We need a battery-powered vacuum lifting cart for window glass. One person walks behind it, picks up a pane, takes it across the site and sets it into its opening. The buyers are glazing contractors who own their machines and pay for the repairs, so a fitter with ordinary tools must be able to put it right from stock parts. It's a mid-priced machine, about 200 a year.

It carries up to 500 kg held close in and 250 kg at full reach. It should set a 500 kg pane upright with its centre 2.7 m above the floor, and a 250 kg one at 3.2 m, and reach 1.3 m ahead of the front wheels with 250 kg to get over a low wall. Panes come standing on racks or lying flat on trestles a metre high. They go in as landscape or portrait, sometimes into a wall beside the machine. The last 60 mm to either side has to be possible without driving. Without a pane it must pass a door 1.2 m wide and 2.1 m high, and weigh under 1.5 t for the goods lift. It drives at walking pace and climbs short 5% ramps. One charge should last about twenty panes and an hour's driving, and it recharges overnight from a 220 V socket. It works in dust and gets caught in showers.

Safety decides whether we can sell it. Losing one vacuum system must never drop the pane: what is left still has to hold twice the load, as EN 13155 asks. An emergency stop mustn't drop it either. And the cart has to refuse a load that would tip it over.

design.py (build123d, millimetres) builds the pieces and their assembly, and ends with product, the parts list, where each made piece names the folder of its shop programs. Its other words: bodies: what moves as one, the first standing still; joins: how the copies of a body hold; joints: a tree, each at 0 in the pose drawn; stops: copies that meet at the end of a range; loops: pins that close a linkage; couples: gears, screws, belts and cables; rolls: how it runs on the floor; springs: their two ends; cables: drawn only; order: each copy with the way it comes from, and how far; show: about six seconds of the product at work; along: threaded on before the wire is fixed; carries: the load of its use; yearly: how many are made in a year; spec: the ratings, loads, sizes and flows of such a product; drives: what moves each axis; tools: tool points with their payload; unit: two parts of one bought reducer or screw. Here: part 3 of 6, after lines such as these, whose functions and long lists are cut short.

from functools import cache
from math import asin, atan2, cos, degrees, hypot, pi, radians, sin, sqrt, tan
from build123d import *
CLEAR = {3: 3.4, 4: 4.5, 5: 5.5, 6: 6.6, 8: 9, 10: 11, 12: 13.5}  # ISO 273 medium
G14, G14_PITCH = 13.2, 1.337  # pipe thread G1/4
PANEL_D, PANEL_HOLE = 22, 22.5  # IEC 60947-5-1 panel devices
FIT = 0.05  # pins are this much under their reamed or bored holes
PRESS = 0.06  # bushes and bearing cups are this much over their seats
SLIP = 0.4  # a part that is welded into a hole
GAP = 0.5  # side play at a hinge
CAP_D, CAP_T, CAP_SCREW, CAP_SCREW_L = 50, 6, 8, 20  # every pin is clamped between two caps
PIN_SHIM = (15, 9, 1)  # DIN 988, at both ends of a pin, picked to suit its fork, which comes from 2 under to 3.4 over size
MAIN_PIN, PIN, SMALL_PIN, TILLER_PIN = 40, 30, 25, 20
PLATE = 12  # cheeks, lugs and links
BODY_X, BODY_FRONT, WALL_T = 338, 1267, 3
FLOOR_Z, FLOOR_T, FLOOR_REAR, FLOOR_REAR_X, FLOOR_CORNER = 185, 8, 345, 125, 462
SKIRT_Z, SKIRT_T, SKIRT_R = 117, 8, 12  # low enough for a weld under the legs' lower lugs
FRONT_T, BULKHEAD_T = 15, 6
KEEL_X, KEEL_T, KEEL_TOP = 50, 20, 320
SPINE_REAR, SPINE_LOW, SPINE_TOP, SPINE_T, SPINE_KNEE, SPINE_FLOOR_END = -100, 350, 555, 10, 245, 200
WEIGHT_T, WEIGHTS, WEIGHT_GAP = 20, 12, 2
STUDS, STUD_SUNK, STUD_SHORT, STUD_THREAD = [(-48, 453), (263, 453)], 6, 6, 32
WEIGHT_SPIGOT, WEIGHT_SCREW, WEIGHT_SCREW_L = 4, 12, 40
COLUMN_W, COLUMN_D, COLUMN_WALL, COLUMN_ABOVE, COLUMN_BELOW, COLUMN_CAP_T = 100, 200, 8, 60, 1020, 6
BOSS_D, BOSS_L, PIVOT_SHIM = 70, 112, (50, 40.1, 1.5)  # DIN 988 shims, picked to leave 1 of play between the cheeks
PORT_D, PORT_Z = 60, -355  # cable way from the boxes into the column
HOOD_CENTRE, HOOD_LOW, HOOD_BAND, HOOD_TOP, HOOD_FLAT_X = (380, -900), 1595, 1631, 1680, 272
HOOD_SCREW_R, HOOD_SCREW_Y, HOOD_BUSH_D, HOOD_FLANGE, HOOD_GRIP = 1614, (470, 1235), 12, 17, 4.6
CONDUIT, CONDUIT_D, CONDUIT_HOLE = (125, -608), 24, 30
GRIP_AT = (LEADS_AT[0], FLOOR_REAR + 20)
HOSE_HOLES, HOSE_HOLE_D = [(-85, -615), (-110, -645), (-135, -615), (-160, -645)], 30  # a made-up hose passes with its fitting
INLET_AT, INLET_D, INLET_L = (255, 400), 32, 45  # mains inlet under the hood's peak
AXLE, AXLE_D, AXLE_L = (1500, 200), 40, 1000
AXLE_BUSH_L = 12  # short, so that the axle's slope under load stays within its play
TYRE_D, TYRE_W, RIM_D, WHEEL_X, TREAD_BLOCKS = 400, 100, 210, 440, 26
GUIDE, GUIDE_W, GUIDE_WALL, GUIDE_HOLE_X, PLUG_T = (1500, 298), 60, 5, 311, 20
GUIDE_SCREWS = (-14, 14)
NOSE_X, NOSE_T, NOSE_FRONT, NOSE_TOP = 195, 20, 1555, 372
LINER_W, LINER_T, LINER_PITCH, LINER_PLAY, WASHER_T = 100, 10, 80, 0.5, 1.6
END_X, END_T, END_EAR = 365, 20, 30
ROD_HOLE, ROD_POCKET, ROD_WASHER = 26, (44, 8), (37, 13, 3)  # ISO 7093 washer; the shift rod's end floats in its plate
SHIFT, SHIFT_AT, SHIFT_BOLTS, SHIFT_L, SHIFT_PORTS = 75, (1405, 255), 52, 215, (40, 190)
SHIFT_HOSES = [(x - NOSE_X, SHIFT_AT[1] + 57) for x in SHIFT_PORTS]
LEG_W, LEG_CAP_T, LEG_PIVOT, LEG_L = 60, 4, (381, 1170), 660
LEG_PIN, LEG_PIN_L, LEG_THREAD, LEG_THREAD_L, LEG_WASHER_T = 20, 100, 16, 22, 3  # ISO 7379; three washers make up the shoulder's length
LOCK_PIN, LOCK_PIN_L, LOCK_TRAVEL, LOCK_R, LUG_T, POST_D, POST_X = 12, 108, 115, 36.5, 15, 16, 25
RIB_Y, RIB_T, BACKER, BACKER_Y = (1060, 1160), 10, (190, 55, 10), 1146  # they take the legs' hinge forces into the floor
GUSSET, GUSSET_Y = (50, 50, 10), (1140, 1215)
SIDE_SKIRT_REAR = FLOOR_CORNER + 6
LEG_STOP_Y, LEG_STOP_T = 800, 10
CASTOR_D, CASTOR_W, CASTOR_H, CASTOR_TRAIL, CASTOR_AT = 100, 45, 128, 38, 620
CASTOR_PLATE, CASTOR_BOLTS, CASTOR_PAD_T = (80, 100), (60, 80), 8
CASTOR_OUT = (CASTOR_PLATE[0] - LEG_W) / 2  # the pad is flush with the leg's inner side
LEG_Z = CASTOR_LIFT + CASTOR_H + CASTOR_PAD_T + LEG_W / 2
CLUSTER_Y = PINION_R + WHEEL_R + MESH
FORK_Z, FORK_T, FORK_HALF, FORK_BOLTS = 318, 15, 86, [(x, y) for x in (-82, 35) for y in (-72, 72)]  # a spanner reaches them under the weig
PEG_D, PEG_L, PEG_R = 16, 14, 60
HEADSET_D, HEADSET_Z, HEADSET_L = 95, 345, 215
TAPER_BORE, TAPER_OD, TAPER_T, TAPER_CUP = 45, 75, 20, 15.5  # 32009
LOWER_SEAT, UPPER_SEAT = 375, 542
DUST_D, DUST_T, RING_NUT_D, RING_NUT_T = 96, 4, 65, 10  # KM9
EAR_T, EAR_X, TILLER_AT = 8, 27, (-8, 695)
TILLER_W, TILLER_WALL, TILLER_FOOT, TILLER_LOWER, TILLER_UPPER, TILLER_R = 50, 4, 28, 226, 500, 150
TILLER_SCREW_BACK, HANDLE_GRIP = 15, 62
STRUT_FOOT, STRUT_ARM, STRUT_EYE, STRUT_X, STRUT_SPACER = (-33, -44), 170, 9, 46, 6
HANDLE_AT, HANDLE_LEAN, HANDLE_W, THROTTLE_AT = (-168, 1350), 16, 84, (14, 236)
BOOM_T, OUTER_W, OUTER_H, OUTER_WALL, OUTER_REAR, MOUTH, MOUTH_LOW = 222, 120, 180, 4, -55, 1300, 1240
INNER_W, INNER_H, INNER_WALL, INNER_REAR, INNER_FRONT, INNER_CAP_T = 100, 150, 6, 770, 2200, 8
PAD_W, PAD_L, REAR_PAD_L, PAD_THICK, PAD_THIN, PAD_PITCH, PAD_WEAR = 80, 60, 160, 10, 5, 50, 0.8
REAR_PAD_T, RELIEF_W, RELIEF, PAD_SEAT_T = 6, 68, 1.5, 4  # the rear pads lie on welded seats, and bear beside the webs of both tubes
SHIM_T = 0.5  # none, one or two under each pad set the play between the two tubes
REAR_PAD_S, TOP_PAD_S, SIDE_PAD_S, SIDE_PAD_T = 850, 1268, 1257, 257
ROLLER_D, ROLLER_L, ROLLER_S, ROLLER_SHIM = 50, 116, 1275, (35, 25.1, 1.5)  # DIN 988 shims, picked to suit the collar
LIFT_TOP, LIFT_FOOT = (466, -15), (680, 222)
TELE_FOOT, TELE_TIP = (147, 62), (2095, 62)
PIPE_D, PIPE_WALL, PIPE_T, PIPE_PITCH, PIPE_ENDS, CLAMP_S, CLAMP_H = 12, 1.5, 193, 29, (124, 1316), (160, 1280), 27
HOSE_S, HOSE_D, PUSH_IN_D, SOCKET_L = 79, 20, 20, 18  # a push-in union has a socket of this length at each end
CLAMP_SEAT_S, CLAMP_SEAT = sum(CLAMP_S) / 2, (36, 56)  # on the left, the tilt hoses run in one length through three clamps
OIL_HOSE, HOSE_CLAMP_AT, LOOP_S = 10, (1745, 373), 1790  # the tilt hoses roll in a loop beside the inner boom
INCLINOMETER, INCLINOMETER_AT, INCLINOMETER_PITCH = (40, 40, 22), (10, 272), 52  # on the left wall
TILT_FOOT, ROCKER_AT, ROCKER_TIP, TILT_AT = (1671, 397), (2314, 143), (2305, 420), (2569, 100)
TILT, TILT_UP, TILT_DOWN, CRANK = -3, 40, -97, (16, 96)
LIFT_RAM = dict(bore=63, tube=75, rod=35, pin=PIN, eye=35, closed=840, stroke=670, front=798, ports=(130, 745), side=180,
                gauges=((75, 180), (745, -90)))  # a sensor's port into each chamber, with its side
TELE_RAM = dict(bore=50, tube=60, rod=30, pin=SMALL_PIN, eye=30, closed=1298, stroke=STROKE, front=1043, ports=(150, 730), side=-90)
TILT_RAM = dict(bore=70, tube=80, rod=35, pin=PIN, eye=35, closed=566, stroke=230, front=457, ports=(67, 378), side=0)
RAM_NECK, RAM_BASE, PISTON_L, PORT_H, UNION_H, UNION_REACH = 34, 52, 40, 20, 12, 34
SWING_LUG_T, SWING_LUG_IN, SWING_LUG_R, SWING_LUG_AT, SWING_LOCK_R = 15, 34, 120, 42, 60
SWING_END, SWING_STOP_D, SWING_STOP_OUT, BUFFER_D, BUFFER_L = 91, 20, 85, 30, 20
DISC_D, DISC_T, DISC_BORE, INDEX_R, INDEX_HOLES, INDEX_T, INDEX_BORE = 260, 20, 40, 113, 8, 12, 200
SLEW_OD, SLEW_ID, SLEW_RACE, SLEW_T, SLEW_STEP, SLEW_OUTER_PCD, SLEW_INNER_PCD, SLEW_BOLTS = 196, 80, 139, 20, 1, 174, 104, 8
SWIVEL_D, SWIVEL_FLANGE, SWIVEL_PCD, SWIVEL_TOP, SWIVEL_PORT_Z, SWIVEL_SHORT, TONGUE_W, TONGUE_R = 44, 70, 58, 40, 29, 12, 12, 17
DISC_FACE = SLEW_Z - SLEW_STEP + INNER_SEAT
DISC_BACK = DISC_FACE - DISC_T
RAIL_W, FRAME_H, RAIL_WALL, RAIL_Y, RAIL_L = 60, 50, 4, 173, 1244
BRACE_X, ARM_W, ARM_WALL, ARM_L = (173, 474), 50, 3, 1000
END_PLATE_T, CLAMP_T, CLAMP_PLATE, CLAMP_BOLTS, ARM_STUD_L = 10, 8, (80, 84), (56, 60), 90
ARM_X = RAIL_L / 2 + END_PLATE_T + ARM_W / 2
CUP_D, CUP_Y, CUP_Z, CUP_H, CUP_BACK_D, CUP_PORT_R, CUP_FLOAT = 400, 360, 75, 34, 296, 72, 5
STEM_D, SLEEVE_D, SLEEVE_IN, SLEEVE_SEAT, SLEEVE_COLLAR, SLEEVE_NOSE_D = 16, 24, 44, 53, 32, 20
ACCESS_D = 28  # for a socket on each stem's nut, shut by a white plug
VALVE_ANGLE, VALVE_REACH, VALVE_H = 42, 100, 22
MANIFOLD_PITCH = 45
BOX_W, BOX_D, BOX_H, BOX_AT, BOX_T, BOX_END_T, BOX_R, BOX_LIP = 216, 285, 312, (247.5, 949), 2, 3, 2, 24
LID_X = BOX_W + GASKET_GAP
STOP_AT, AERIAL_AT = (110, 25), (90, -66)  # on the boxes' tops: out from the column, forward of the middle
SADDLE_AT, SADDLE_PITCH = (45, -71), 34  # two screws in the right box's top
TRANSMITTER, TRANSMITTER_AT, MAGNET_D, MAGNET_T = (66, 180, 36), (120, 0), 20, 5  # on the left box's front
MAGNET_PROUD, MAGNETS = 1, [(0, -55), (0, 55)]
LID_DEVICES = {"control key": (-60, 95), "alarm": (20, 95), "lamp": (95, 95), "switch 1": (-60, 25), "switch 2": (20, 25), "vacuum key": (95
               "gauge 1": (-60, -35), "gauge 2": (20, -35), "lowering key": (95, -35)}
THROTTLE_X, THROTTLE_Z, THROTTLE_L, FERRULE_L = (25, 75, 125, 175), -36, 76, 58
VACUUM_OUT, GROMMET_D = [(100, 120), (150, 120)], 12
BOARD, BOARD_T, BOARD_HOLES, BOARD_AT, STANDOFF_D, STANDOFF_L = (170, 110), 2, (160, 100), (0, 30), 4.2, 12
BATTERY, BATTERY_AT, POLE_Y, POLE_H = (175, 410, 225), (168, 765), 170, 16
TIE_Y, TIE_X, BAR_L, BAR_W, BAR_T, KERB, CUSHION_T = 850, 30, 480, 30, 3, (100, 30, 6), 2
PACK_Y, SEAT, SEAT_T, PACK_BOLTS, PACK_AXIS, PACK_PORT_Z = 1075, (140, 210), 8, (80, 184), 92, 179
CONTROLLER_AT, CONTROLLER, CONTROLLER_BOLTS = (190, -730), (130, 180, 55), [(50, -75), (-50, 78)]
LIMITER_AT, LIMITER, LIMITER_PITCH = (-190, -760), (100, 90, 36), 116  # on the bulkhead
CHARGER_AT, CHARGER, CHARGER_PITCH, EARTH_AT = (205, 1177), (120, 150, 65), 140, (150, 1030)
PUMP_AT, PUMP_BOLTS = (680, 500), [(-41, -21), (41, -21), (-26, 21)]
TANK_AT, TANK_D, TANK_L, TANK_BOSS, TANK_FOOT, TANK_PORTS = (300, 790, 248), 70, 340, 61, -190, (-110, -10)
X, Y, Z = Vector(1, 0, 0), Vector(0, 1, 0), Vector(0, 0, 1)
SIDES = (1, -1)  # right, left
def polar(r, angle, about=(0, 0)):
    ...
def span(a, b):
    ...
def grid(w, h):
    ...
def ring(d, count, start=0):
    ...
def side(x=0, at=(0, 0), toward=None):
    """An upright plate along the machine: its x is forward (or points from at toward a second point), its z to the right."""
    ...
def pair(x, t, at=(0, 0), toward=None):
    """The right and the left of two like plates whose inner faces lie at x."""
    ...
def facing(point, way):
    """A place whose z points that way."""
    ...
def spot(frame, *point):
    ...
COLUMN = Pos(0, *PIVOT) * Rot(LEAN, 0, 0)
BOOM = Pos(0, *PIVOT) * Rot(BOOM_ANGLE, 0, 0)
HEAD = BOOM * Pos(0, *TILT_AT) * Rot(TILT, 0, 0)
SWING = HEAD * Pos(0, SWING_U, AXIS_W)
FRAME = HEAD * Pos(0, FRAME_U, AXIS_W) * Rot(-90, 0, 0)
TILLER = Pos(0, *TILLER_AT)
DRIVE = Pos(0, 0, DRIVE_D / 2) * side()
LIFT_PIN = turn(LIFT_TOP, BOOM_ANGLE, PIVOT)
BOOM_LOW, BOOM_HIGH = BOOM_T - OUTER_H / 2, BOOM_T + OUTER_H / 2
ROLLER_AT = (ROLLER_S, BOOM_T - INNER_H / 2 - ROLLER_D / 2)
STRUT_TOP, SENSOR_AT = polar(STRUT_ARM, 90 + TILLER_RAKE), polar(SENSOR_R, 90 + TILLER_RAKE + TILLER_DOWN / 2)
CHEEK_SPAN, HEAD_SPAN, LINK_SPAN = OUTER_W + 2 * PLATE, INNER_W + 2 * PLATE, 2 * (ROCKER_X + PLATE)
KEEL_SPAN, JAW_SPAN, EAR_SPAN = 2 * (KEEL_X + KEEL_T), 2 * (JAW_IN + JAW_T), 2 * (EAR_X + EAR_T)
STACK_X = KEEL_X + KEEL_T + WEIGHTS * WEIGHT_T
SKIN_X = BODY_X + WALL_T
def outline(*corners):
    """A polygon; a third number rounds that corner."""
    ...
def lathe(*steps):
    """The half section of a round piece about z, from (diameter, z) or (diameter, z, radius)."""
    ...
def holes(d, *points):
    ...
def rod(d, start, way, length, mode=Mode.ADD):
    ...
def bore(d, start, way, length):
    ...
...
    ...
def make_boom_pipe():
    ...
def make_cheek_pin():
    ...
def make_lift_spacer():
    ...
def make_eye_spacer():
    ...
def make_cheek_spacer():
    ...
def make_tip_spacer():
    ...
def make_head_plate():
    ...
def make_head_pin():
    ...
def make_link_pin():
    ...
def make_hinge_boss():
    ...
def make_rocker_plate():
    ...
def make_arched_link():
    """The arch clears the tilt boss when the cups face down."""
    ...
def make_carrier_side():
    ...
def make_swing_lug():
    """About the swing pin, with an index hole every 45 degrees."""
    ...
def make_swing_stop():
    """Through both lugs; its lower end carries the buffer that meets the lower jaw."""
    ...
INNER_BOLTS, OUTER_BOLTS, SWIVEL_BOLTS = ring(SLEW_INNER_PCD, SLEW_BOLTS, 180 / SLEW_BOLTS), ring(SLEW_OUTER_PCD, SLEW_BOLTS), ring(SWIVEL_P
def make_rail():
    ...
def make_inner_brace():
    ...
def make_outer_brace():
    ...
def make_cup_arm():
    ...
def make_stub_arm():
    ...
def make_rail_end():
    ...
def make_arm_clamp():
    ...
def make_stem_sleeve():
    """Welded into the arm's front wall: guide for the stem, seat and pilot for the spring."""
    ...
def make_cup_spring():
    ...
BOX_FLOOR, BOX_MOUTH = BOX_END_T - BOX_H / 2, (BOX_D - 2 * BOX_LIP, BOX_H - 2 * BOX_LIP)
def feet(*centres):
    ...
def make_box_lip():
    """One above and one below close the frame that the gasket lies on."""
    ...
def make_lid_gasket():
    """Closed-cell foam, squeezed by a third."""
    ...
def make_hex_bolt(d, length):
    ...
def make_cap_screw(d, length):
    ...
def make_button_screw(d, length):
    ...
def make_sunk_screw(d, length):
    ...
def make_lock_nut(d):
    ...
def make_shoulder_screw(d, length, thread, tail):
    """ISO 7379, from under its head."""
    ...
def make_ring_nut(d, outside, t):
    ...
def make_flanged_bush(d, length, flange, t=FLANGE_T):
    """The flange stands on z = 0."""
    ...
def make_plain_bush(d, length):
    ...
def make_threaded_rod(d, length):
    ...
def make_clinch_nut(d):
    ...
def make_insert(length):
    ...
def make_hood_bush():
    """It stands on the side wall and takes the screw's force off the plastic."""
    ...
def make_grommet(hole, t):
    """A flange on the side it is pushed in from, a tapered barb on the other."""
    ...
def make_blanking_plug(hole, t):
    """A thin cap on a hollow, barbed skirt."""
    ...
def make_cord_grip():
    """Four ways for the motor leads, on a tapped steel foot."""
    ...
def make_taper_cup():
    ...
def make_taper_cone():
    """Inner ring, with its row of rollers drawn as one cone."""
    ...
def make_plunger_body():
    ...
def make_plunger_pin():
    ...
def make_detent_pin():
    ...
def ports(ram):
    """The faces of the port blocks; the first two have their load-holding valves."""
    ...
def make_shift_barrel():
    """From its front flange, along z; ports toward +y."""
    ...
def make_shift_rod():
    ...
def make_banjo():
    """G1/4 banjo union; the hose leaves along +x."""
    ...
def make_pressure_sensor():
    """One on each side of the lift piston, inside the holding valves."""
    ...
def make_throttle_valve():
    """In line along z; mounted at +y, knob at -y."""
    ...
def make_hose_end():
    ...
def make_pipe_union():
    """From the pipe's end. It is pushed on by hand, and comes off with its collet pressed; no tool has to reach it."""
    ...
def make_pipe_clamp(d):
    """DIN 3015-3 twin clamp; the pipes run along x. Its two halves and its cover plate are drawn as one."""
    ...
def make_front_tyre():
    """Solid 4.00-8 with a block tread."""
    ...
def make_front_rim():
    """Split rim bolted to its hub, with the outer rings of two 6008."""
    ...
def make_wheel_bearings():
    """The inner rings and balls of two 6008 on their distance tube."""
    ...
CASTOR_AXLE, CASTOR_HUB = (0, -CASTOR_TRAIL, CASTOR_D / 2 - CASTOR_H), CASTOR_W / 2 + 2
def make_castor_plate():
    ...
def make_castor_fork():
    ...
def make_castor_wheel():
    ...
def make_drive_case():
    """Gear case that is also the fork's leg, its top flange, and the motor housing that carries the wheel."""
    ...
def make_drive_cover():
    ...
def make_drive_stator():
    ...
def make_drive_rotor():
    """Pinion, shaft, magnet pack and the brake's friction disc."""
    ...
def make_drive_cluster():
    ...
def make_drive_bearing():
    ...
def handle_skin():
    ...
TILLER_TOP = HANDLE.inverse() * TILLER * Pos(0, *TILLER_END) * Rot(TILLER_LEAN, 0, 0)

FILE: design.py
def make_handle_body():
    with BuildPart() as body:
        add(handle_skin())
        with Locations(TILLER_TOP * Pos(0, 0, -40)):
            Box(TILLER_W + 0.2, TILLER_W + 0.2, 80, mode=Mode.SUBTRACT)
        for s in SIDES:
            bore(CLEAR[8], spot(TILLER_TOP, 0, 0, -TILLER_SCREW_BACK), s * X, HANDLE_W)
            bore(20, spot(TILLER_TOP, s * HANDLE_GRIP / 2, 0, -TILLER_SCREW_BACK), s * X, HANDLE_W)
    return body.part


def make_belly_button():
    with BuildPart() as button:
        with BuildSketch(Plane.YZ):
            with BuildLine():
                ThreePointArc((-24, 267.6), (12, 311), (58, 292))
                Polyline((58, 292), (40, 280.8), (-24, 267.6))
            make_face()
        extrude(amount=33, both=True)
        fillet(button.edges().filter_by(GeomType.CIRCLE), 7)
        add(handle_skin(), mode=Mode.SUBTRACT)
    return button.part


def make_horn_rocker():
    with BuildPart() as rocker:
        block((74, 20, 28), (0, -26, 214), 6)
        add(handle_skin(), mode=Mode.SUBTRACT)
    return rocker.part


def make_battery_gauge():
    with BuildPart() as window:
        block((40, 16, 2), (0, -47, 196), 3)
    return window.part


def make_thumb_throttle():
    """About its spindle, with a wing to each side."""
    with BuildPart() as throttle:
        revolve(lathe((0, 0), (66, 0), (54, 32, 6), (0, 32)), Axis.Z)
        for s in SIDES:
            extrude(Pos(0, 0, 8) * outline((s * 10, 4), (s * 58, 26, 5), (s * 54, 40, 5), (s * 4, 24)), 24)
    return throttle.part


def make_loop_grip():
    """The right one; it widens into a web where it rejoins the body."""
    start, foot = HANDLE_W / 2 + 31, HANDLE_W / 2 + 1
    with BuildPart() as grip:
        with BuildLine(Plane.XZ) as path:
            FilletPolyline((start, THROTTLE_AT[1]), (192, THROTTLE_AT[1] - 14), (202, 140), (138, 80), radius=48)
        with BuildSketch(Plane(path.line @ 0, z_dir=path.line % 0)):
            Circle(16)
        sweep(path=path.line)
        for x, z, thick, high in ((foot, 96, 26, 50), (95, 84, 22, 33), (152, 88, 17.5, 23)):
            with BuildSketch(side(x, (0, z))):
                Ellipse(thick, high)
        loft()
    return grip.part


STRUT_L, STRUT_TUBE, STRUT_STROKE = span(STRUT_FOOT, STRUT_TOP), 118, 60


def make_strut_tube():
    with BuildPart() as tube:
        Cylinder(8, STRUT_EYE)
        rod(8, (0, 0, 0), X, 16)
        rod(18, (14, 0, 0), X, STRUT_TUBE - 14)
        bore(15, (STRUT_TUBE - 12 - STRUT_STROKE - 10, 0, 0), X, STRUT_STROKE + 10)
        bore(8.1, (STRUT_TUBE - 12, 0, 0), X, 12)
        Hole(4.05)
    return tube.part


def make_strut_rod():
    with BuildPart() as piston:
        with Locations((STRUT_L, 0, 0)):
            Cylinder(8, STRUT_EYE)
        rod(8, (STRUT_TUBE - 24, 0, 0), X, STRUT_L - STRUT_TUBE + 24)
        rod(14.9, (STRUT_TUBE - 24, 0, 0), X, 10)
        holes(8.1, (STRUT_L, 0))
    return piston.part


def make_tiller_sensor():
    with BuildPart() as sensor:
        rod(12, (0, 0, -EAR_T), Z, 36)
        hexagon(17, 0, 4)
    return sensor.part


# ================================================================ cups and vacuum
def make_cup_pad():
    """Silicone, with three sealing lips and a broad face inside them that backs the glass; z from the back of the hub."""
    with BuildPart() as pad:
        with BuildSketch(Plane.XZ):
            with BuildLine():
                back = CUP_BACK_D / 2
                ThreePointArc((back, 4), (back + 31, 12), (CUP_D / 2, CUP_H - 1.5))
                Polyline((CUP_D / 2, CUP_H - 1.5), (CUP_D / 2 - 2, CUP_H), (186, 25), (182, 32), (171, 23), (167, 30), (158, 23), (CUP_PORT_R + 10, 23), (CUP_PORT_R + 10, 16), (back, 16), (back, 4))
            make_face()
        revolve(axis=Axis.Z)
    return pad.part


def make_cup_plate():
    """Ribbed back plate with its stem."""
    shoulder = SLEEVE_IN - CUP_Z
    with BuildPart() as plate:
        revolve(lathe((0, shoulder - 19), (12, shoulder - 19), (12, shoulder), (STEM_D - 2 * FIT, shoulder), (STEM_D - 2 * FIT, 0), (44, 0), (50, 8), (CUP_BACK_D - 14, 8), (CUP_BACK_D - 12, 3),
                      (CUP_BACK_D, 3), (CUP_BACK_D, 16), (0, 16)), Axis.Z)
        for k in range(8):
            extrude(Rot(0, 0, 22.5 + 45 * k) * (Plane.XZ * outline((20, 9), (20, 1), (142, 4), (142, 9))), 2.5, both=True)
        for p in ring(2 * CUP_PORT_R + 16, 8)[:4] + ring(2 * CUP_PORT_R + 16, 8)[5:]:
            rod(10, (*p, 8), -Z, 4)
        rod(24, (-CUP_PORT_R, 0, 8), -Z, 6)
        holes(G14, (-CUP_PORT_R, 0))
    return plate.part


def make_cup_valve():
    """Angle ball valve with a self-closing coupling along +x."""
    with BuildPart() as valve:
        rod(G14, (0, 0, 0), -Z, 11)
        block((20, 20, VALVE_H + 8), r=4)
        rod(7 + PRESS, (0, 0, VALVE_H + 8), Z, 7)
        rod(13, (0, 0, VALVE_H - 2), X, VALVE_REACH)
        rod(23, (52, 0, VALVE_H - 2), X, 38)
    return valve.part


def make_valve_handle():
    with BuildPart() as handle:
        block((34, 17, 12), (5, 0, VALVE_H + 8), 7)
        bore(7, (0, 0, VALVE_H + 8), Z, 8)
    return handle.part


def make_manifold():
    """One inlet on its inner face (+x), three outlets on top."""
    with BuildPart() as manifold:
        block((26, 3 * MANIFOLD_PITCH, 28), (13, 0, -12), 3)
        rod(14, (26, 0, 4), X, 12)
        for k in (-1, 0, 1):
            rod(13, (13, k * MANIFOLD_PITCH, 16), Z, 10)
            bore(6, (0, k * MANIFOLD_PITCH, 0), X, 13)
    return manifold.part


def make_union_stator():
    """Two air passages; z from the face of its flange, the ports at the back."""
    back, top = -DISC_T - SWIVEL_SHORT, SWIVEL_TOP - DISC_FACE
    with BuildPart() as stator:
        revolve(lathe((0, back), (DISC_BORE - 2, back), (DISC_BORE - SLIP, back + 1), (DISC_BORE - SLIP, 0), (SWIVEL_FLANGE, 0), (SWIVEL_FLANGE, 6), (24, 6), (24, top - 12), (28, top - 12),
                      (28, top - 6), (0, top - 6)), Axis.Z)
        for s in SIDES:
            rod(14, (0, s * 9, back), -Z, 6)
        holes(CLEAR[6], *SWIVEL_BOLTS)
    return stator.part


def make_union_rotor():
    top = SWIVEL_TOP - DISC_FACE
    with BuildPart() as rotor:
        revolve(lathe((24.1, 6.1), (SWIVEL_D, 6.1), (SWIVEL_D, top, 3), (0, top), (0, top - 5.9), (28.1, top - 5.9), (28.1, top - 12.1), (24.1, top - 12.1)), Axis.Z)
        for s in SIDES:
            rod(14, (s * (SWIVEL_D / 2 - 2), 0, top - SWIVEL_TOP + SWIVEL_PORT_Z), s * X, 12)
        block((TONGUE_W + SLIP, SWIVEL_D, top), (0, TONGUE_R - 1 + SWIVEL_D / 2, 14), mode=Mode.SUBTRACT)
    return rotor.part


def make_slew_outer():
    race = SLEW_RACE + 0.4
    with BuildPart() as outer:
        revolve(lathe((race + 4, 0), (SLEW_OD - 2, 0), (SLEW_OD, 1), (SLEW_OD, SLEW_T - 1), (SLEW_OD - 2, SLEW_T), (race + 4, SLEW_T), (race, 16), (race + 12, 10), (race, 4)), Axis.Z)
        with Locations(*[facing((*p, 0), -Z) for p in OUTER_BOLTS]):
            CounterBoreHole(CLEAR[8] / 2, 7, 9)
    return outer.part


def make_slew_inner():
    """Its row of balls is drawn as one ridge."""
    with BuildPart() as inner:
        revolve(lathe((SLEW_ID, -SLEW_STEP), (SLEW_RACE, -SLEW_STEP), (SLEW_RACE, 4), (SLEW_RACE + 12, 10), (SLEW_RACE, 16), (SLEW_RACE, SLEW_T - SLEW_STEP), (SLEW_ID, SLEW_T - SLEW_STEP)), Axis.Z)
        with Locations(*[(*p, SLEW_T - SLEW_STEP) for p in INNER_BOLTS]):
            CounterBoreHole(CLEAR[8] / 2, 7, 9)
    return inner.part


PUMP_HOLES = [*PUMP_BOLTS, (-PUMP_BOLTS[2][0], PUMP_BOLTS[2][1])]


def make_vacuum_pump():
    """On its foot plate; x along the motor, y up. The port, with its check valve, points down."""
    with BuildPart() as pump:
        block((110, 66, 10), r=5)
        rod(54, (-75, 0, 38), X, 150)
        block((44, 70, 70), r=8)
        rod(12, (0, -35, 38), -Y, 14)
        block((14, 10, 14), (0, 40, 31))
        for p in PUMP_HOLES:
            bore(6, (*p, 0), Z, 10)
    return pump.part


def make_vacuum_tank():
    wall = BODY_X - TANK_AT[0]
    with BuildPart() as tank:
        rod(TANK_D, (0, -TANK_L / 2, 0), Y, TANK_L)
        fillet(tank.edges().filter_by(GeomType.CIRCLE), 20)
        for s in SIDES:
            rod(20, (s * wall, TANK_BOSS, 0), -s * X, 14)
        for y, d in zip(TANK_PORTS, (20, 12)):
            rod(d, (0, y, TANK_D / 2 - 3), Z, 18)
        bore(G14, (0, TANK_PORTS[0], TANK_D / 2 + 15), -Z, 14)
        block((30, 4, TANK_AT[2] - FLOOR_Z - 25), (0, TANK_FOOT + 50, FLOOR_Z - TANK_AT[2] + 0))
        block((30, 64, 4), (0, TANK_FOOT + 20, FLOOR_Z - TANK_AT[2]))
        bore(TANK_D - 24, (0, 12 - TANK_L / 2, 0), Y, TANK_L - 24)
        for s in SIDES:
            bore(6, (s * wall, TANK_BOSS, 0), -s * X, 12)
        holes(CLEAR[6], (0, TANK_FOOT))
    return tank.part


TRAP_H = 82


def make_water_trap():
    """It stands on the tank, in the pump's intake."""
    with BuildPart() as trap:
        revolve(lathe((0, -11), (G14, -11), (G14, 0), (34, 0, 5), (34, TRAP_H - 12, 5), (12, TRAP_H - 12), (12, TRAP_H), (0, TRAP_H)), Axis.Z)
    return trap.part


# ================================================================ electrics
def make_battery():
    w, d, h = BATTERY
    with BuildPart() as battery:
        block((w, d, h), r=8)
        for s in SIDES:
            rod(20, (0, s * POLE_Y, h), Z, POLE_H)
            bore(8, (0, s * POLE_Y, h + POLE_H), -Z, 12)
    return battery.part


POST_FUSE = (30, 56, 24)


def make_post_fuse():
    """On its captive bolt: the main lead leaves on top, the charger's at the front."""
    with BuildPart() as holder:
        block(POST_FUSE, (0, 12, 0), 4)
        rod(8, (0, 0, 0), -Z, 10)
        hexagon(13, POST_FUSE[2], 6)
    return holder.part


CONTROLLER_STUDS = [(x, 45, CONTROLLER[2] + 12) for x in (-50, -25, 0, 25, 50)]  # B+, B-, U, V, W
CONTROLLER_PLUGS = [(x, -40, CONTROLLER[2] + 12) for x in (-30, 0, 30)]  # tiller, logic, motor sensors


def make_controller():
    w, d, h = CONTROLLER
    with BuildPart() as controller:
        block((w, d, 6), r=6)
        block((w - 4, d - 50, h), r=8)
        for p in CONTROLLER_STUDS:
            rod(14, p, -Z, 12)
        for x, y, z in CONTROLLER_PLUGS:
            block((24, 16, 12), (x, y, h), 2)
        holes(CLEAR[6], *CONTROLLER_BOLTS)
    return controller.part


LIMITER_PLUGS = [(x, 0, LIMITER[2] + 12) for x in (33, 11, -11, -33)]  # valve board, piston side, rod side, inclinometer


def make_load_limiter():
    with BuildPart() as limiter:
        block((LIMITER_PITCH + 16, 30, 6), r=6)
        block(LIMITER, r=6)
        for p in LIMITER_PLUGS:
            rod(14, p, -Z, 12)
        holes(CLEAR[6], *[(s * LIMITER_PITCH / 2, 0) for s in SIDES])
    return limiter.part


def make_inclinometer():
    """Its socket points to the boom's tail."""
    w, _, h = INCLINOMETER
    with BuildPart() as sensor:
        block((INCLINOMETER_PITCH + 12, 16, 5), r=4)
        block(INCLINOMETER, r=4)
        rod(12, (w / 2, 12, h - 8), X, 12)
        holes(CLEAR[4], *[(s * INCLINOMETER_PITCH / 2, 0) for s in SIDES])
    return sensor.part


def make_charger():
    w, d, h = CHARGER
    with BuildPart() as charger:
        block((CHARGER_PITCH + 20, 40, 3), r=4)
        block((w, d, h), r=4)
        for k in range(-3, 4):
            block((6, d, 8), (15 * k, 0, h - 8), mode=Mode.SUBTRACT)
        holes(CLEAR[6], *[(s * CHARGER_PITCH / 2, 0) for s in SIDES])
    return charger.part


def make_mains_inlet():
    """Its flange and its screw cap stand on the panel at z = 0."""
    with BuildPart() as inlet:
        revolve(lathe((0, -INLET_L), (INLET_D - 6, -INLET_L), (INLET_D - 6, -28), (INLET_D, -28), (INLET_D, 0), (46, 0), (46, 5), (38, 5), (38, 10), (44, 10), (44, 30, 4), (0, 30)), Axis.Z)
    return inlet.part


def make_loom_saddle():
    """It hangs under z = 0; the control looms run through it along x."""
    with BuildPart() as saddle:
        block((14, SADDLE_PITCH + 12, 24), (0, 0, -24), 3)
        bore(20, (-7, 0, -12), X, 14)
        for s in SIDES:
            bore(4, (0, s * SADDLE_PITCH / 2, 0), -Z, 10)
    return saddle.part


def make_transmitter():
    """Buttons for lift, telescope, tilt and side shift both ways, fast, grip, and two for release. It parks on two magnets."""
    with BuildPart() as transmitter:
        block(TRANSMITTER, r=14)
        for row in range(6):
            for s in SIDES:
                rod(15, (s * 15, 21 * row - 70, TRANSMITTER[2]), Z, 2)
        for p in MAGNETS:
            bore(MAGNET_D + 0.2, (*p, 0), Z, MAGNET_T - MAGNET_PROUD)
    return transmitter.part


def make_transmitter_stop():
    with BuildPart() as stop:
        revolve(lathe((0, 0), (16, 0), (16, 8), (30, 8), (30, 16, 4), (0, 17)), Axis.Z)
    return stop.part


def box_unit(size, terminals):
    """A unit that stands on a box's floor, screwed from below, with its terminals or ports on top."""
    with BuildPart() as unit:
        block(size, r=6)
        for p in terminals:
            rod(13, (*p, size[2]), Z, 12)
        for x, y in feet((0, 0)):
            bore(5, (x, y, 0), Z, 10)
    return unit.part


CONTACTOR, CONTACTOR_POLES = (56, 86, 80), [(0, -28), (0, 28), (18, 0)]
FUSES, FUSE_POLES = (60, 110, 36), [(14, -38), (14, 38), (-16, 38), (-16, 0), (-16, -38), (14, 0)]  # in, main, control, first vacuum circuit, minus bus, second vacuum circuit
RECEIVER, RECEIVER_POLES = (130, 86, 40), [(-40, 0), (0, 0), (40, 0)]
VACUUM_UNIT, VACUUM_POLES = (56, 110, 76), [(0, 38), (0, -38), (14, 0), (-14, 0), (14, 20)]  # tank, cups, coils and released contact, pilot line from the cups' side, gripping contact


def make_contactor():
    return box_unit(CONTACTOR, CONTACTOR_POLES)


def make_fuse_block():
    return box_unit(FUSES, FUSE_POLES)


def make_receiver():
    return box_unit(RECEIVER, RECEIVER_POLES)


def make_release_valve():
    return box_unit(VACUUM_UNIT, VACUUM_POLES)


def make_disconnect():
    """Under the panel, whose inner face is z = 0."""
    with BuildPart() as switch:
        block((60, 80, 62), (0, 0, -62), 6)
        rod(PANEL_D, (0, 0, 0), Z, 22)
        bore(12, (0, 0, 22), -Z, 20)
        for s in SIDES:
            rod(14, (0, s * 22, -62), -Z, 12)
    return switch.part


def make_mushroom():
    with BuildPart() as knob:
        revolve(lathe((0, 2), (12, 2), (12, 30), (26, 30, 2), (30, 50, 4), (56, 53, 2), (56, 62, 4), (0, 65)), Axis.Z)
    return knob.part


def panel_device(*head):
    """Its head stands on the panel at z = 0; a ring nut holds its neck."""
    with BuildPart() as device:
        revolve(lathe((0, -38), (PANEL_D - 2, -38), (PANEL_D - 2, -14), (PANEL_D, -14), (PANEL_D, 0), *head), Axis.Z)
    return device.part


def make_aerial():
    return panel_device((34, 0), (32, 10, 3), (12, 38, 6), (9, 74, 3), (0, 74))


def make_alarm():
    return panel_device((30, 0), (30, 6), (26, 16, 6), (0, 16))


def make_vacuum_switch():
    return panel_device((46, 0), (46, 18, 3), (38, 18), (38, 17), (0, 17))


def make_vacuum_gauge():
    return panel_device((44, 0), (44, 14, 2), (39, 14), (39, 12), (0, 12))


def make_key_switch():
    with BuildPart() as switch:
        add(panel_device((30, 0), (30, 10, 2), (0, 10)))
        block((3, 22, 26), (0, 0, 10), 1)
    return switch.part


# ================================================================ where things sit
FLIP = Rot(180, 0, 0)
UPRIGHT = Rot(90, 0, 0)  # a plate across the machine: its y is up, its z points back
LIFT = side(0, LIFT_FOOT, LIFT_PIN)
TELE = BOOM * side(0, TELE_FOOT)
TILTER = BOOM * side(0, TILT_FOOT, ROCKER_TIP)
SHIFTER = side(-NOSE_X, SHIFT_AT)
STRUT = TILLER * side(-STRUT_X, STRUT_TOP, STRUT_FOOT)
LIFT_OUT, TILT_OUT = span(LIFT_FOOT, LIFT_PIN) - LIFT_RAM["closed"], span(TILT_FOOT, ROCKER_TIP) - TILT_RAM["closed"]
LEGS = [Pos(s * LEG_PIVOT[0], LEG_PIVOT[1], LEG_Z) for s in SIDES]
LUG_TOP = LEG_W / 2 + GAP + LUG_T
CASTORS = [leg * Pos(s * CASTOR_OUT, -CASTOR_AT, -LEG_W / 2 - CASTOR_PAD_T) for s, leg in zip(SIDES, LEGS)]
WHEELS = [facing((s * WHEEL_X, *AXLE), s * X) for s in SIDES]
LINER_SCREWS = [facing((s * (NOSE_X - LINER_T), *p), -s * X) for s in SIDES for p in around(GUIDE, grid(LINER_PITCH, LINER_PITCH))]
SHOES = [Pos(s * (NOSE_X + NOSE_T / 2), GUIDE[0], SHOE_Z) for s in SIDES]
RIGHT_BOX, LEFT_BOX = BOXES = [Pos(s * COLUMN_W / 2, *BOX_AT) for s in SIDES]
PACK = Pos(0, PACK_Y, KEEL_TOP + SEAT_T)
TRACTION = COLUMN * Pos(CONTROLLER_AT[0], COLUMN_D / 2 + BULKHEAD_T, CONTROLLER_AT[1]) * Rot(-90, 0, 0)
BATTERIES = [Pos(s * BATTERY_AT[0], BATTERY_AT[1], FLOOR_Z) for s in SIDES]
BATTERY_SIDES = [b * Rot(0, 0, a) * Pos(0, -BATTERY[a % 180 == 0] / 2, KERB[1] / 2) * UPRIGHT for b in BATTERIES for a in (0, 90, 180, 270)]
PLUS_POST = BATTERIES[0] * Pos(0, -POLE_Y, BATTERY[2] + POLE_H)
PUMPS = [side(BODY_X, PUMP_AT) * Rot(0, 180, 0), side(-BODY_X, PUMP_AT)]
TANKS = [Pos(s * TANK_AT[0], *TANK_AT[1:]) for s in SIDES]
TRAPS = [tank * Pos(0, TANK_PORTS[0], TANK_D / 2 + 15) for tank in TANKS]
PCB = RIGHT_BOX * side(LID_X + BOX_T - STANDOFF_L, BOARD_AT) * Rot(0, 180, 0)
DISCONNECT = RIGHT_BOX * Pos(*STOP_AT, -BOX_FLOOR)
AERIAL = LEFT_BOX * Pos(-AERIAL_AT[0], AERIAL_AT[1], BOX_H / 2)
DEVICES = {name: LEFT_BOX * facing((-LID_X - BOX_T, *p), -X) for name, p in LID_DEVICES.items()}

HANDSET = LEFT_BOX * Pos(-TRANSMITTER_AT[0], BOX_D / 2 + MAGNET_PROUD, TRANSMITTER_AT[1]) * Rot(0, 0, 180) * UPRIGHT
CHARGER_FOOT, INLET = Pos(*CHARGER_AT, FLOOR_Z), facing((INLET_AT[0], BODY_FRONT, INLET_AT[1]), Y)
TRANSDUCERS = [LIFT * p for p in ports(LIFT_RAM)[2:]]
LIMITER_FOOT = COLUMN * Pos(LIMITER_AT[0], COLUMN_D / 2 + BULKHEAD_T, LIMITER_AT[1]) * Rot(-90, 0, 0)
LEVEL = BOOM * side(-OUTER_W / 2, INCLINOMETER_AT) * Rot(0, 180, 0)
WEIGHT_CAPS = [facing((s * STACK_X, *p), s * X) for p in STUDS for s in SIDES]
THROTTLES = [LEFT_BOX * Pos(-x, -BOX_D / 2 - 15, THROTTLE_Z) for x in THROTTLE_X]
CUPS = [FRAME * Pos(x, y, 0) for y in (-CUP_Y, CUP_Y) for x in (ARM_X, 0, -ARM_X)]  # top row from the right, then the lower row
CUP_VALVES = [cup * Pos(-CUP_PORT_R, 0, CUP_Z + 2) * Rot(0, 0, 180 + (-1 if k < 3 else 1) * (90 - VALVE_ANGLE)) * FLIP for k, cup in enumerate(CUPS)]
MANIFOLDS = [FRAME * Rot(0, 0, a) * Pos(RAIL_W / 2 - BRACE_X[0], 0, FRAME_H / 2) for a in (180, 0)]
ARM_STUDS = [FRAME * facing((s * RAIL_L / 2, y - k * RAIL_Y, z + FRAME_H / 2), s * X) for s in SIDES for k in SIDES for y, z in grid(*CLAMP_BOLTS)]
LOCKS = [SWING * Pos(0, -SWING_LOCK_R, JAW_SPAN / 2), FRAME * Pos(0, -INDEX_R, DISC_BACK) * FLIP]
TAPERS = [Pos(0, 0, LOWER_SEAT) * FLIP, Pos(0, 0, UPPER_SEAT)]
CLAMPS = [BOOM * side(CHEEK_SPAN / 2, (along, PIPE_T)) for along in CLAMP_S]
HOSE_CLAMPS = [BOOM * p * Rot(0, 180, 0) for p in (*[side(-CHEEK_SPAN / 2, (along, PIPE_T)) for along in (*CLAMP_S, CLAMP_SEAT_S)], side(-HEAD_SPAN / 2, HOSE_CLAMP_AT))]
REAR_PADS = [BOOM * Pos(0, REAR_PAD_S, BOOM_T) * Rot(0, a, 0) * Pos(0, 0, (INNER_W / 2 if a % 180 else INNER_H / 2 + PAD_SEAT_T) + SHIM_T) for a in (0, 180, 90, 270)]
MOUTH_PADS = [BOOM * Pos(0, TOP_PAD_S, BOOM_HIGH - OUTER_WALL - SHIM_T), *[BOOM * facing((s * (OUTER_W / 2 - OUTER_WALL - SHIM_T), SIDE_PAD_S, SIDE_PAD_T), s * X) * Rot(0, 0, 90) for s in SIDES]]  # their backs
BANJOS = [*[LIFT * p * Rot(0, 0, a) for p, a in zip(ports(LIFT_RAM), (0, 180))], *[TELE * p * Rot(0, 0, 180) for p in ports(TELE_RAM)],
          *[TILTER * p for p in ports(TILT_RAM)], *[SHIFTER * facing((0, 25 + PORT_H, z), Y) * Rot(0, 0, 180) for z in SHIFT_PORTS]]


def in_box(s, at, *point):
    """A place on a unit that stands on the floor of the right (1) or left (-1) box."""
    return BOXES[s < 0] * Pos(s * at[0], at[1], BOX_FLOOR) * Pos(*(point or (0, 0, 0)))


def ends(place, grip):
    """Both outer faces of a joint, facing out: the right or upper one first."""
    return [place * Pos(0, 0, grip / 2), place * FLIP * Pos(0, 0, grip / 2)]


# Each pinned joint: its middle, the width over its plates, the body that holds the pin.
PINS = {
    "pivot": (BOOM * side(), CHEEK_SPAN, "boom"),
    "lift top": (BOOM * side(0, LIFT_TOP), CHEEK_SPAN, "boom"),
    "lift foot": (side(0, LIFT_FOOT), KEEL_SPAN, "chassis"),
    "tele foot": (BOOM * side(0, TELE_FOOT), CHEEK_SPAN, "boom"),
    "roller": (BOOM * side(0, ROLLER_AT), CHEEK_SPAN, "boom"),
    "tele tip": (BOOM * side(0, TELE_TIP), HEAD_SPAN, "inner boom"),
    "tilt foot": (BOOM * side(0, TILT_FOOT), HEAD_SPAN, "inner boom"),
    "rocker": (BOOM * side(0, ROCKER_AT), HEAD_SPAN, "inner boom"),
    "tilt": (BOOM * side(0, TILT_AT), HEAD_SPAN, "inner boom"),
    "rocker tip": (BOOM * side(0, ROCKER_TIP), LINK_SPAN, "rocker"),
    "crank": (HEAD * side(0, CRANK), LINK_SPAN, "carrier"),
    "swing": (SWING, JAW_SPAN, "carrier"),
    "tiller": (TILLER * side(), EAR_SPAN, "fork"),
    "axle": (side(0, AXLE), AXLE_L, "axle"),
}
CAPS = [end for place, grip, _ in PINS.values() for end in ends(place, grip)]
AT = {name: row[0] for name, row in PINS.items()}
SHIMMED = [name for name in PINS if name != "axle"]

if __name__ == "__main__":
    keel, peg, kerb, skirt, wall, weight, stud = make_keel_plate(), make_stop_peg(), make_battery_kerb(), make_skirt(), make_side_wall(), make_counterweight(), make_weight_stud()
    nose, liner, plug, lug, post, leg_stop = make_nose_plate(), make_guide_liner(), make_guide_plug(), make_leg_lug(), make_leg_post(), make_leg_stop()
    leg, leg_cap, castor_pad, castor_plate, castor_fork, castor_wheel = make_stabiliser_leg(), make_leg_cap(), make_castor_pad(), make_castor_plate(), make_castor_fork(), make_castor_wheel()
    tyre, rim, bearings, drive_bearing, taper_cup, taper_cone = make_front_tyre(), make_front_rim(), make_wheel_bearings(), make_drive_bearing(), make_taper_cup(), make_taper_cone()
    ear, tiller_stop, thumb, grip = make_clevis_ear(), make_tiller_stop(), make_thumb_throttle(), make_loop_grip()
    tail_side, cheek, lift_lug, side_pad, rear_pad, rear_side_pad = make_tail_side(), make_cheek(), make_lift_lug(), make_mouth_side_pad(), make_rear_pad(), make_rear_side_pad()
    pipe, clamp, head_plate, hinge_boss, rocker, link = make_boom_pipe(), make_pipe_clamp(PIPE_D), make_head_plate(), make_hinge_boss(), make_rocker_plate(), make_arched_link()
    carrier_side, swing_lug, rail, inner_brace, outer_brace = make_carrier_side(), make_swing_lug(), make_rail(), make_inner_brace(), make_outer_brace()
    arm, stub, rail_end, arm_clamp, stem_sleeve, spring = make_cup_arm(), make_stub_arm(), make_rail_end(), make_arm_clamp(), make_stem_sleeve(), make_cup_spring()
    pad, cup_plate, cup_valve, valve_handle, manifold = make_cup_pad(), make_cup_plate(), make_cup_valve(), make_valve_handle(), make_manifold()
    cap, cheek_pin, head_pin, link_pin, plunger_body, plunger_pin = make_pin_cap(), make_cheek_pin(), make_head_pin(), make_link_pin(), make_plunger_body(), make_plunger_pin()
    lift_spacer, eye_spacer, cheek_spacer, tip_spacer = make_lift_spacer(), make_eye_spacer(), make_cheek_spacer(), make_tip_spacer()
    banjo, throttle, hose_end, battery, pump, tank = make_banjo(), make_throttle_valve(), make_hose_end(), make_battery(), make_vacuum_pump(), make_vacuum_tank()
    release, vacuum_switch, detent, grommet = make_release_valve(), make_vacuum_switch(), make_detent_pin(), make_grommet(GROMMET_D, BOX_T)
    main_bush, hinge_bush, lug_bush = make_flanged_bush(MAIN_PIN, 26, 53), make_flanged_bush(PIN, 26, 42), make_flanged_bush(PIN, 16, 42)
    tiller_bush, axle_bush, link_bush, roller_bush = make_flanged_bush(TILLER_PIN, 11.5, 30, 1.5), make_plain_bush(AXLE_D, AXLE_BUSH_L), make_plain_bush(PIN, PLATE), make_plain_bush(SMALL_PIN, 25)
    cap_screw, end_screw, rear_pad_screw, rear_side_screw = make_sunk_screw(CAP_SCREW, CAP_SCREW_L), make_sunk_screw(10, 40), make_sunk_screw(5, 16), make_sunk_screw(5, 10)
    fork_screw, top_pad_screw, side_pad_screw = make_hex_bolt(10, 25), make_sunk_screw(4, 25), make_sunk_screw(4, 20)
    m8x10, m8x35, m6x70 = (make_hex_bolt(*size) for size in ((8, 10), (8, 35), (6, 70)))
    s8x16, s8x20, s6x10, s6x12, s6x16, s6x25 = (make_cap_screw(*size) for size in ((8, 16), (8, 20), (6, 10), (6, 12), (6, 16), (6, 25)))
    b3x6, b4x10, b5x10, b6x12, b6x16, b8x10 = (make_button_screw(*size) for size in ((3, 6), (4, 10), (5, 10), (6, 12), (6, 16), (8, 10)))
    nut8, nut12, washer12, ring_nut, panel_nut = make_lock_nut(8), make_lock_nut(12), sleeve(24, 13, 2.5), make_ring_nut(TAPER_BORE, RING_NUT_D, RING_NUT_T), make_ring_nut(PANEL_D, 30, 4)
    tie_rod, standoff, leg_bolt, strut_bolt = make_threaded_rod(8, 260), sleeve(STANDOFF_D, 3, STANDOFF_L), make_shoulder_screw(LEG_PIN, LEG_PIN_L, LEG_THREAD, LEG_THREAD_L), make_shoulder_screw(8, 16, 6, 9)
    long_insert, short_insert, wide_washer, hood_bush = make_insert(8), make_insert(4), sleeve(18, 6.4, WASHER_T), make_hood_bush()
    bulkhead_grommet, front_grommet, boom_grommet = make_grommet(HOSE_HOLE_D, BULKHEAD_T), make_grommet(HOSE_HOLE_D, FRONT_T), make_grommet(HOSE_D, OUTER_WALL)
    rib, backer, leg_sleeve, mouth_shim, rear_shim = make_cross_rib(), make_lug_backer(), make_leg_sleeve(), make_mouth_shim(), make_rear_shim()
    washer20, washer16, nut16 = sleeve(37, 21, LEG_WASHER_T), sleeve(30, 17, LEG_WASHER_T), make_lock_nut(LEG_THREAD)
    pipe_union, hood_nut, lid_nut, port_grommet = make_pipe_union(), make_clinch_nut(6), make_clinch_nut(4), make_grommet(PORT_D, BOX_T + COLUMN_WALL)
    key_switch, trap, cushion = make_key_switch(), make_water_trap(), flat(*KERB[:2], CUSHION_T)
    side_skirt, gusset, weight_cap, weight_screw = make_side_skirt(), make_lug_gusset(), make_weight_cap(), make_sunk_screw(WEIGHT_SCREW, WEIGHT_SCREW_L)
    swing_stop, buffer, pivot_shim, access_plug = make_swing_stop(), sleeve(BUFFER_D, SWING_STOP_D + 0.1, BUFFER_L), sleeve(*PIVOT_SHIM), make_blanking_plug(ACCESS_D, ARM_WALL)
    box_lip, gasket, gauge, lamp, roller_shim, pin_shim = make_box_lip(), make_lid_gasket(), make_vacuum_gauge(), make_alarm(), sleeve(*ROLLER_SHIM), sleeve(*PIN_SHIM)
    shoe, guide_pad, guide_shim, guide_pad_screw = make_guide_shoe(), make_guide_pad(), make_guide_shim(), make_sunk_screw(5, 20)
    pad_seat, seat_shim, hose_clamp, sensor, arm_stud = make_pad_seat(), make_seat_shim(), make_pipe_clamp(OIL_HOSE), make_pressure_sensor(), make_threaded_rod(8, ARM_STUD_L)
    strut_spacer, bar_top = sleeve(15, 8.2, STRUT_SPACER), FLOOR_Z + BATTERY[2] + BAR_T

    assembly = Compound(children=[
        Pos(0, 0, FLOOR_Z - FLOOR_T) * make_floor(),  # Floor-1
        *[p * skirt for p in (Pos(0, 0, SKIRT_Z), Pos(0, 0, FLOOR_Z - FLOOR_T) * Rot(0, 180, 0))],  # Skirt
        *[p * side_skirt for p in pair(SKIN_X - SKIRT_T, SKIRT_T, ((SIDE_SKIRT_REAR + BODY_FRONT - FRONT_T) / 2, (SKIRT_Z + FLOOR_Z - FLOOR_T) / 2))],  # Side skirt
        *[p * keel for p in pair(KEEL_X, KEEL_T)],  # Keel plate
        Pos(0, 0, SPINE_TOP - SPINE_T) * make_spine_top(),  # Spine top-1
        Pos(0, 0, SPINE_LOW) * make_spine_bottom(),  # Spine bottom-1
        Pos(0, SPINE_REAR + SPINE_T, (SPINE_LOW + SPINE_TOP - SPINE_T) / 2) * UPRIGHT * make_spine_end(),  # Spine end-1
        Pos(0, 0, HEADSET_Z) * make_steering_tube(),  # Steering tube-1
        *[Pos(*polar(PEG_R, 90 - s * (90 - 2 * degrees(asin(PEG_D / 2 / PEG_R)))), SPINE_LOW - PEG_L) * peg for s in SIDES],  # Stop peg
        Pos(0, -PEG_R, FORK_Z + FORK_T) * peg,  # Stop peg-3
        COLUMN * make_column(),  # Column-1
        COLUMN * Pos(0, 0, COLUMN_ABOVE) * make_column_cap(),  # Column cap-1
        AT["pivot"] * make_pivot_boss(),  # Pivot boss-1
        COLUMN * Pos(0, COLUMN_D / 2 + BULKHEAD_T, 0) * UPRIGHT * make_bulkhead(),  # Bulkhead-1
        Pos(0, BODY_FRONT, 0) * UPRIGHT * make_front_plate(),  # Front plate-1
        *[p * wall for p in pair(BODY_X, WALL_T)],  # Side wall
        *[p * nose for p in pair(NOSE_X, NOSE_T)],  # Nose plate
        *[facing((s * (KEEL_X + STUD_SUNK), *p), s * X) * stud for p in STUDS for s in SIDES],  # Weight stud
        *[Pos(0, y + RIB_T / 2, (SKIRT_Z + FLOOR_Z - FLOOR_T) / 2) * UPRIGHT * rib for y in RIB_Y],  # Cross rib
        *[p * backer for p in pair(BODY_X - BACKER[2], BACKER[2], (BACKER_Y, FLOOR_Z + BACKER[1] / 2))],  # Lug backer
        *[Pos(s * (BODY_X - BACKER[2]), y - s * GUSSET[2] / 2, FLOOR_Z) * Rot(0, 0, 90 + 90 * s) * UPRIGHT * gusset for y in GUSSET_Y for s in SIDES],  # Lug gusset
        Pos(0, PACK_Y, KEEL_TOP) * make_pack_seat(),  # Pack seat-1
        *[p * Pos(0, 0, CUSHION_T) * kerb for p in BATTERY_SIDES],  # Battery kerb
        *[p * lug for p in (LEGS[0] * Pos(0, 0, -LUG_TOP), LEGS[1] * Pos(0, 0, LUG_T - LUG_TOP) * Rot(0, 180, 0), LEGS[0] * Pos(0, 0, LUG_TOP - LUG_T), LEGS[1] * Pos(0, 0, LUG_TOP) * Rot(0, 180, 0))],  # Leg lug
        *[p * Pos(s * POST_AT[0], POST_AT[1], LUG_T - LUG_TOP) * post for s, p in zip(SIDES, LEGS)],  # Leg post
        *[p * leg_stop for p in pair(SKIN_X, LEG_STOP_T, (LEG_STOP_Y, LEG_Z))],  # Leg stop
        *[side(s * (KEEL_X + KEEL_T + (k + 0.5) * WEIGHT_T) - WEIGHT_T / 2) * weight for k in range(WEIGHTS) for s in SIDES],  # Counterweight
        *[p * weight_cap for p in WEIGHT_CAPS],  # Weight cap
        *[p * Pos(0, 0, CAP_T) * weight_screw for p in WEIGHT_CAPS],  # Weight screw
        Pos(0, *HOOD_CENTRE) * make_hood(),  # Hood-1
        *[facing((s * SKIN_X, *p), s * X) * hood_bush for p in HOOD_SCREWS for s in SIDES],  # Hood bush
        *[facing((s * (SKIN_X + HOOD_GRIP + 1), *p), s * X) * b6x16 for p in HOOD_SCREWS for s in SIDES],  # Hood screw
        *[facing((s * BODY_X, *p), -s * X) * hood_nut for p in HOOD_SCREWS for s in SIDES],  # Hood nut
        *[COLUMN * facing((x, COLUMN_D / 2, z), Y) * bulkhead_grommet for x, z in HOSE_HOLES],  # Bulkhead grommet
        COLUMN * facing((CONDUIT[0], COLUMN_D / 2, CONDUIT[1]), Y) * make_grommet(CONDUIT_HOLE, BULKHEAD_T),  # Conduit grommet-1
        *[facing((x, BODY_FRONT, z), -Y) * front_grommet for x, z in SHIFT_HOSES],  # Front grommet
        Pos(*GRIP_AT, FLOOR_Z) * make_cord_grip(),  # Cord grip-1
        *[Pos(*p, FLOOR_Z - FLOOR_T) * FLIP * b6x16 for p in GRIP_SCREWS],  # Grip screw

        *[p * axle_bush for p in pair(NOSE_X + NOSE_T - AXLE_BUSH_L, AXLE_BUSH_L, AXLE)],  # Axle bush
        *[p * liner for p in pair(NOSE_X - LINER_T, LINER_T, GUIDE)],  # Guide liner
        *[p * wide_washer for p in LINER_SCREWS],  # Liner washer
        *[p * Pos(0, 0, WASHER_T) * s6x25 for p in LINER_SCREWS],  # Liner screw
        *[p * shoe for p in SHOES],  # Guide shoe
        *[p * FLIP * guide_shim for p in SHOES],  # Guide shim
        *[p * FLIP * Pos(0, 0, SHIM_T) * guide_pad for p in SHOES],  # Guide pad
        *[p * FLIP * Pos(s * PAD_PITCH / 2, 0, SHIM_T + PAD_THICK - PAD_WEAR) * guide_pad_screw for p in SHOES for s in SIDES],  # Guide pad screw
        AT["axle"] * make_axle(),  # Axle-1
        side(0, GUIDE) * make_guide_tube(),  # Guide tube-1
        *[p * plug for p in pair(END_X - PLUG_T, PLUG_T, GUIDE)],  # Guide plug
        side(END_X) * make_right_axle_end(),  # Right axle end-1
        side(-END_X - END_T) * make_left_axle_end(),  # Left axle end-1
        *[facing((s * (END_X + END_T), GUIDE[0], GUIDE[1] + z), s * X) * end_screw for s in SIDES for z in GUIDE_SCREWS],  # Axle end screw
        SHIFTER * make_shift_barrel(),  # Shift barrel-1
        SHIFTER * make_shift_rod(),  # Shift rod-1
        facing((-END_X, *SHIFT_AT), X) * sleeve(*ROD_WASHER),  # Rod washer-1
        facing((-END_X - SPIGOT_L, *SHIFT_AT), -X) * make_rod_spigot(),  # Rod spigot-1
        facing((-END_X - END_T, *SHIFT_AT), -X) * make_sunk_screw(12, 40),  # Shift rod screw-1
        *[facing((-NOSE_X - NOSE_T, *p), -X) * m8x35 for p in around(SHIFT_AT, grid(SHIFT_BOLTS, SHIFT_BOLTS))],  # Shift bolt
        *[p * tyre for p in WHEELS],  # Front tyre
        *[p * rim for p in WHEELS],  # Front rim
        *[p * bearings for p in WHEELS],  # Wheel bearings

        *[p * UPRIGHT * leg for p in LEGS],  # Stabiliser leg
        *[p * UPRIGHT * Pos(0, 0, LEG_L - LEG_CAP_T) * leg_cap for p in LEGS],  # Leg cap
        *[p * Pos(0, 0, -LEG_W / 2) * leg_sleeve for p in LEGS],  # Leg sleeve
        *[p * castor_pad for p in CASTORS],  # Castor pad
        *[p * castor_plate for p in CASTORS],  # Castor plate
        *[p * castor_fork for p in CASTORS],  # Castor fork
        *[p * Pos(*CASTOR_AXLE) * side() * castor_wheel for p in CASTORS],  # Castor wheel
        *[p * Pos(x, y, -3) * FLIP * m8x10 for p in CASTORS for x, y in grid(*CASTOR_BOLTS)],  # Castor bolt
        *[p * Pos(0, 0, z) * washer20 for z in (LUG_TOP, LUG_TOP + LEG_WASHER_T, -LUG_TOP - LEG_WASHER_T) for p in LEGS],  # Leg washer
        *[p * Pos(0, 0, LUG_TOP + 2 * LEG_WASHER_T) * leg_bolt for p in LEGS],  # Leg bolt
        *[p * Pos(0, 0, -LUG_TOP - LEG_WASHER_T) * FLIP * washer16 for p in LEGS],  # Leg nut washer
        *[p * Pos(0, 0, -LUG_TOP - 2 * LEG_WASHER_T) * FLIP * nut16 for p in LEGS],  # Leg nut
        *[p * Pos(0, -LOCK_R, LUG_TOP) * detent for p in LEGS],  # Leg lock pin

        Pos(0, 0, FORK_Z) * make_fork_plate(),  # Fork plate-1
        Pos(0, 0, FORK_Z) * make_spindle(),  # Spindle-1
        *[Pos(*p, FORK_Z + FORK_T) * fork_screw for p in FORK_BOLTS],  # Fork screw
        DRIVE * make_drive_case(),  # Drive case-1
        DRIVE * Pos(-10, 0) * make_drive_cover(),  # Drive cover-1
        DRIVE * make_drive_stator(),  # Drive stator-1
        DRIVE * make_drive_rotor(),  # Drive rotor-1
        DRIVE * Pos(CLUSTER_Y, 0) * make_drive_cluster(),  # Drive cluster gear-1
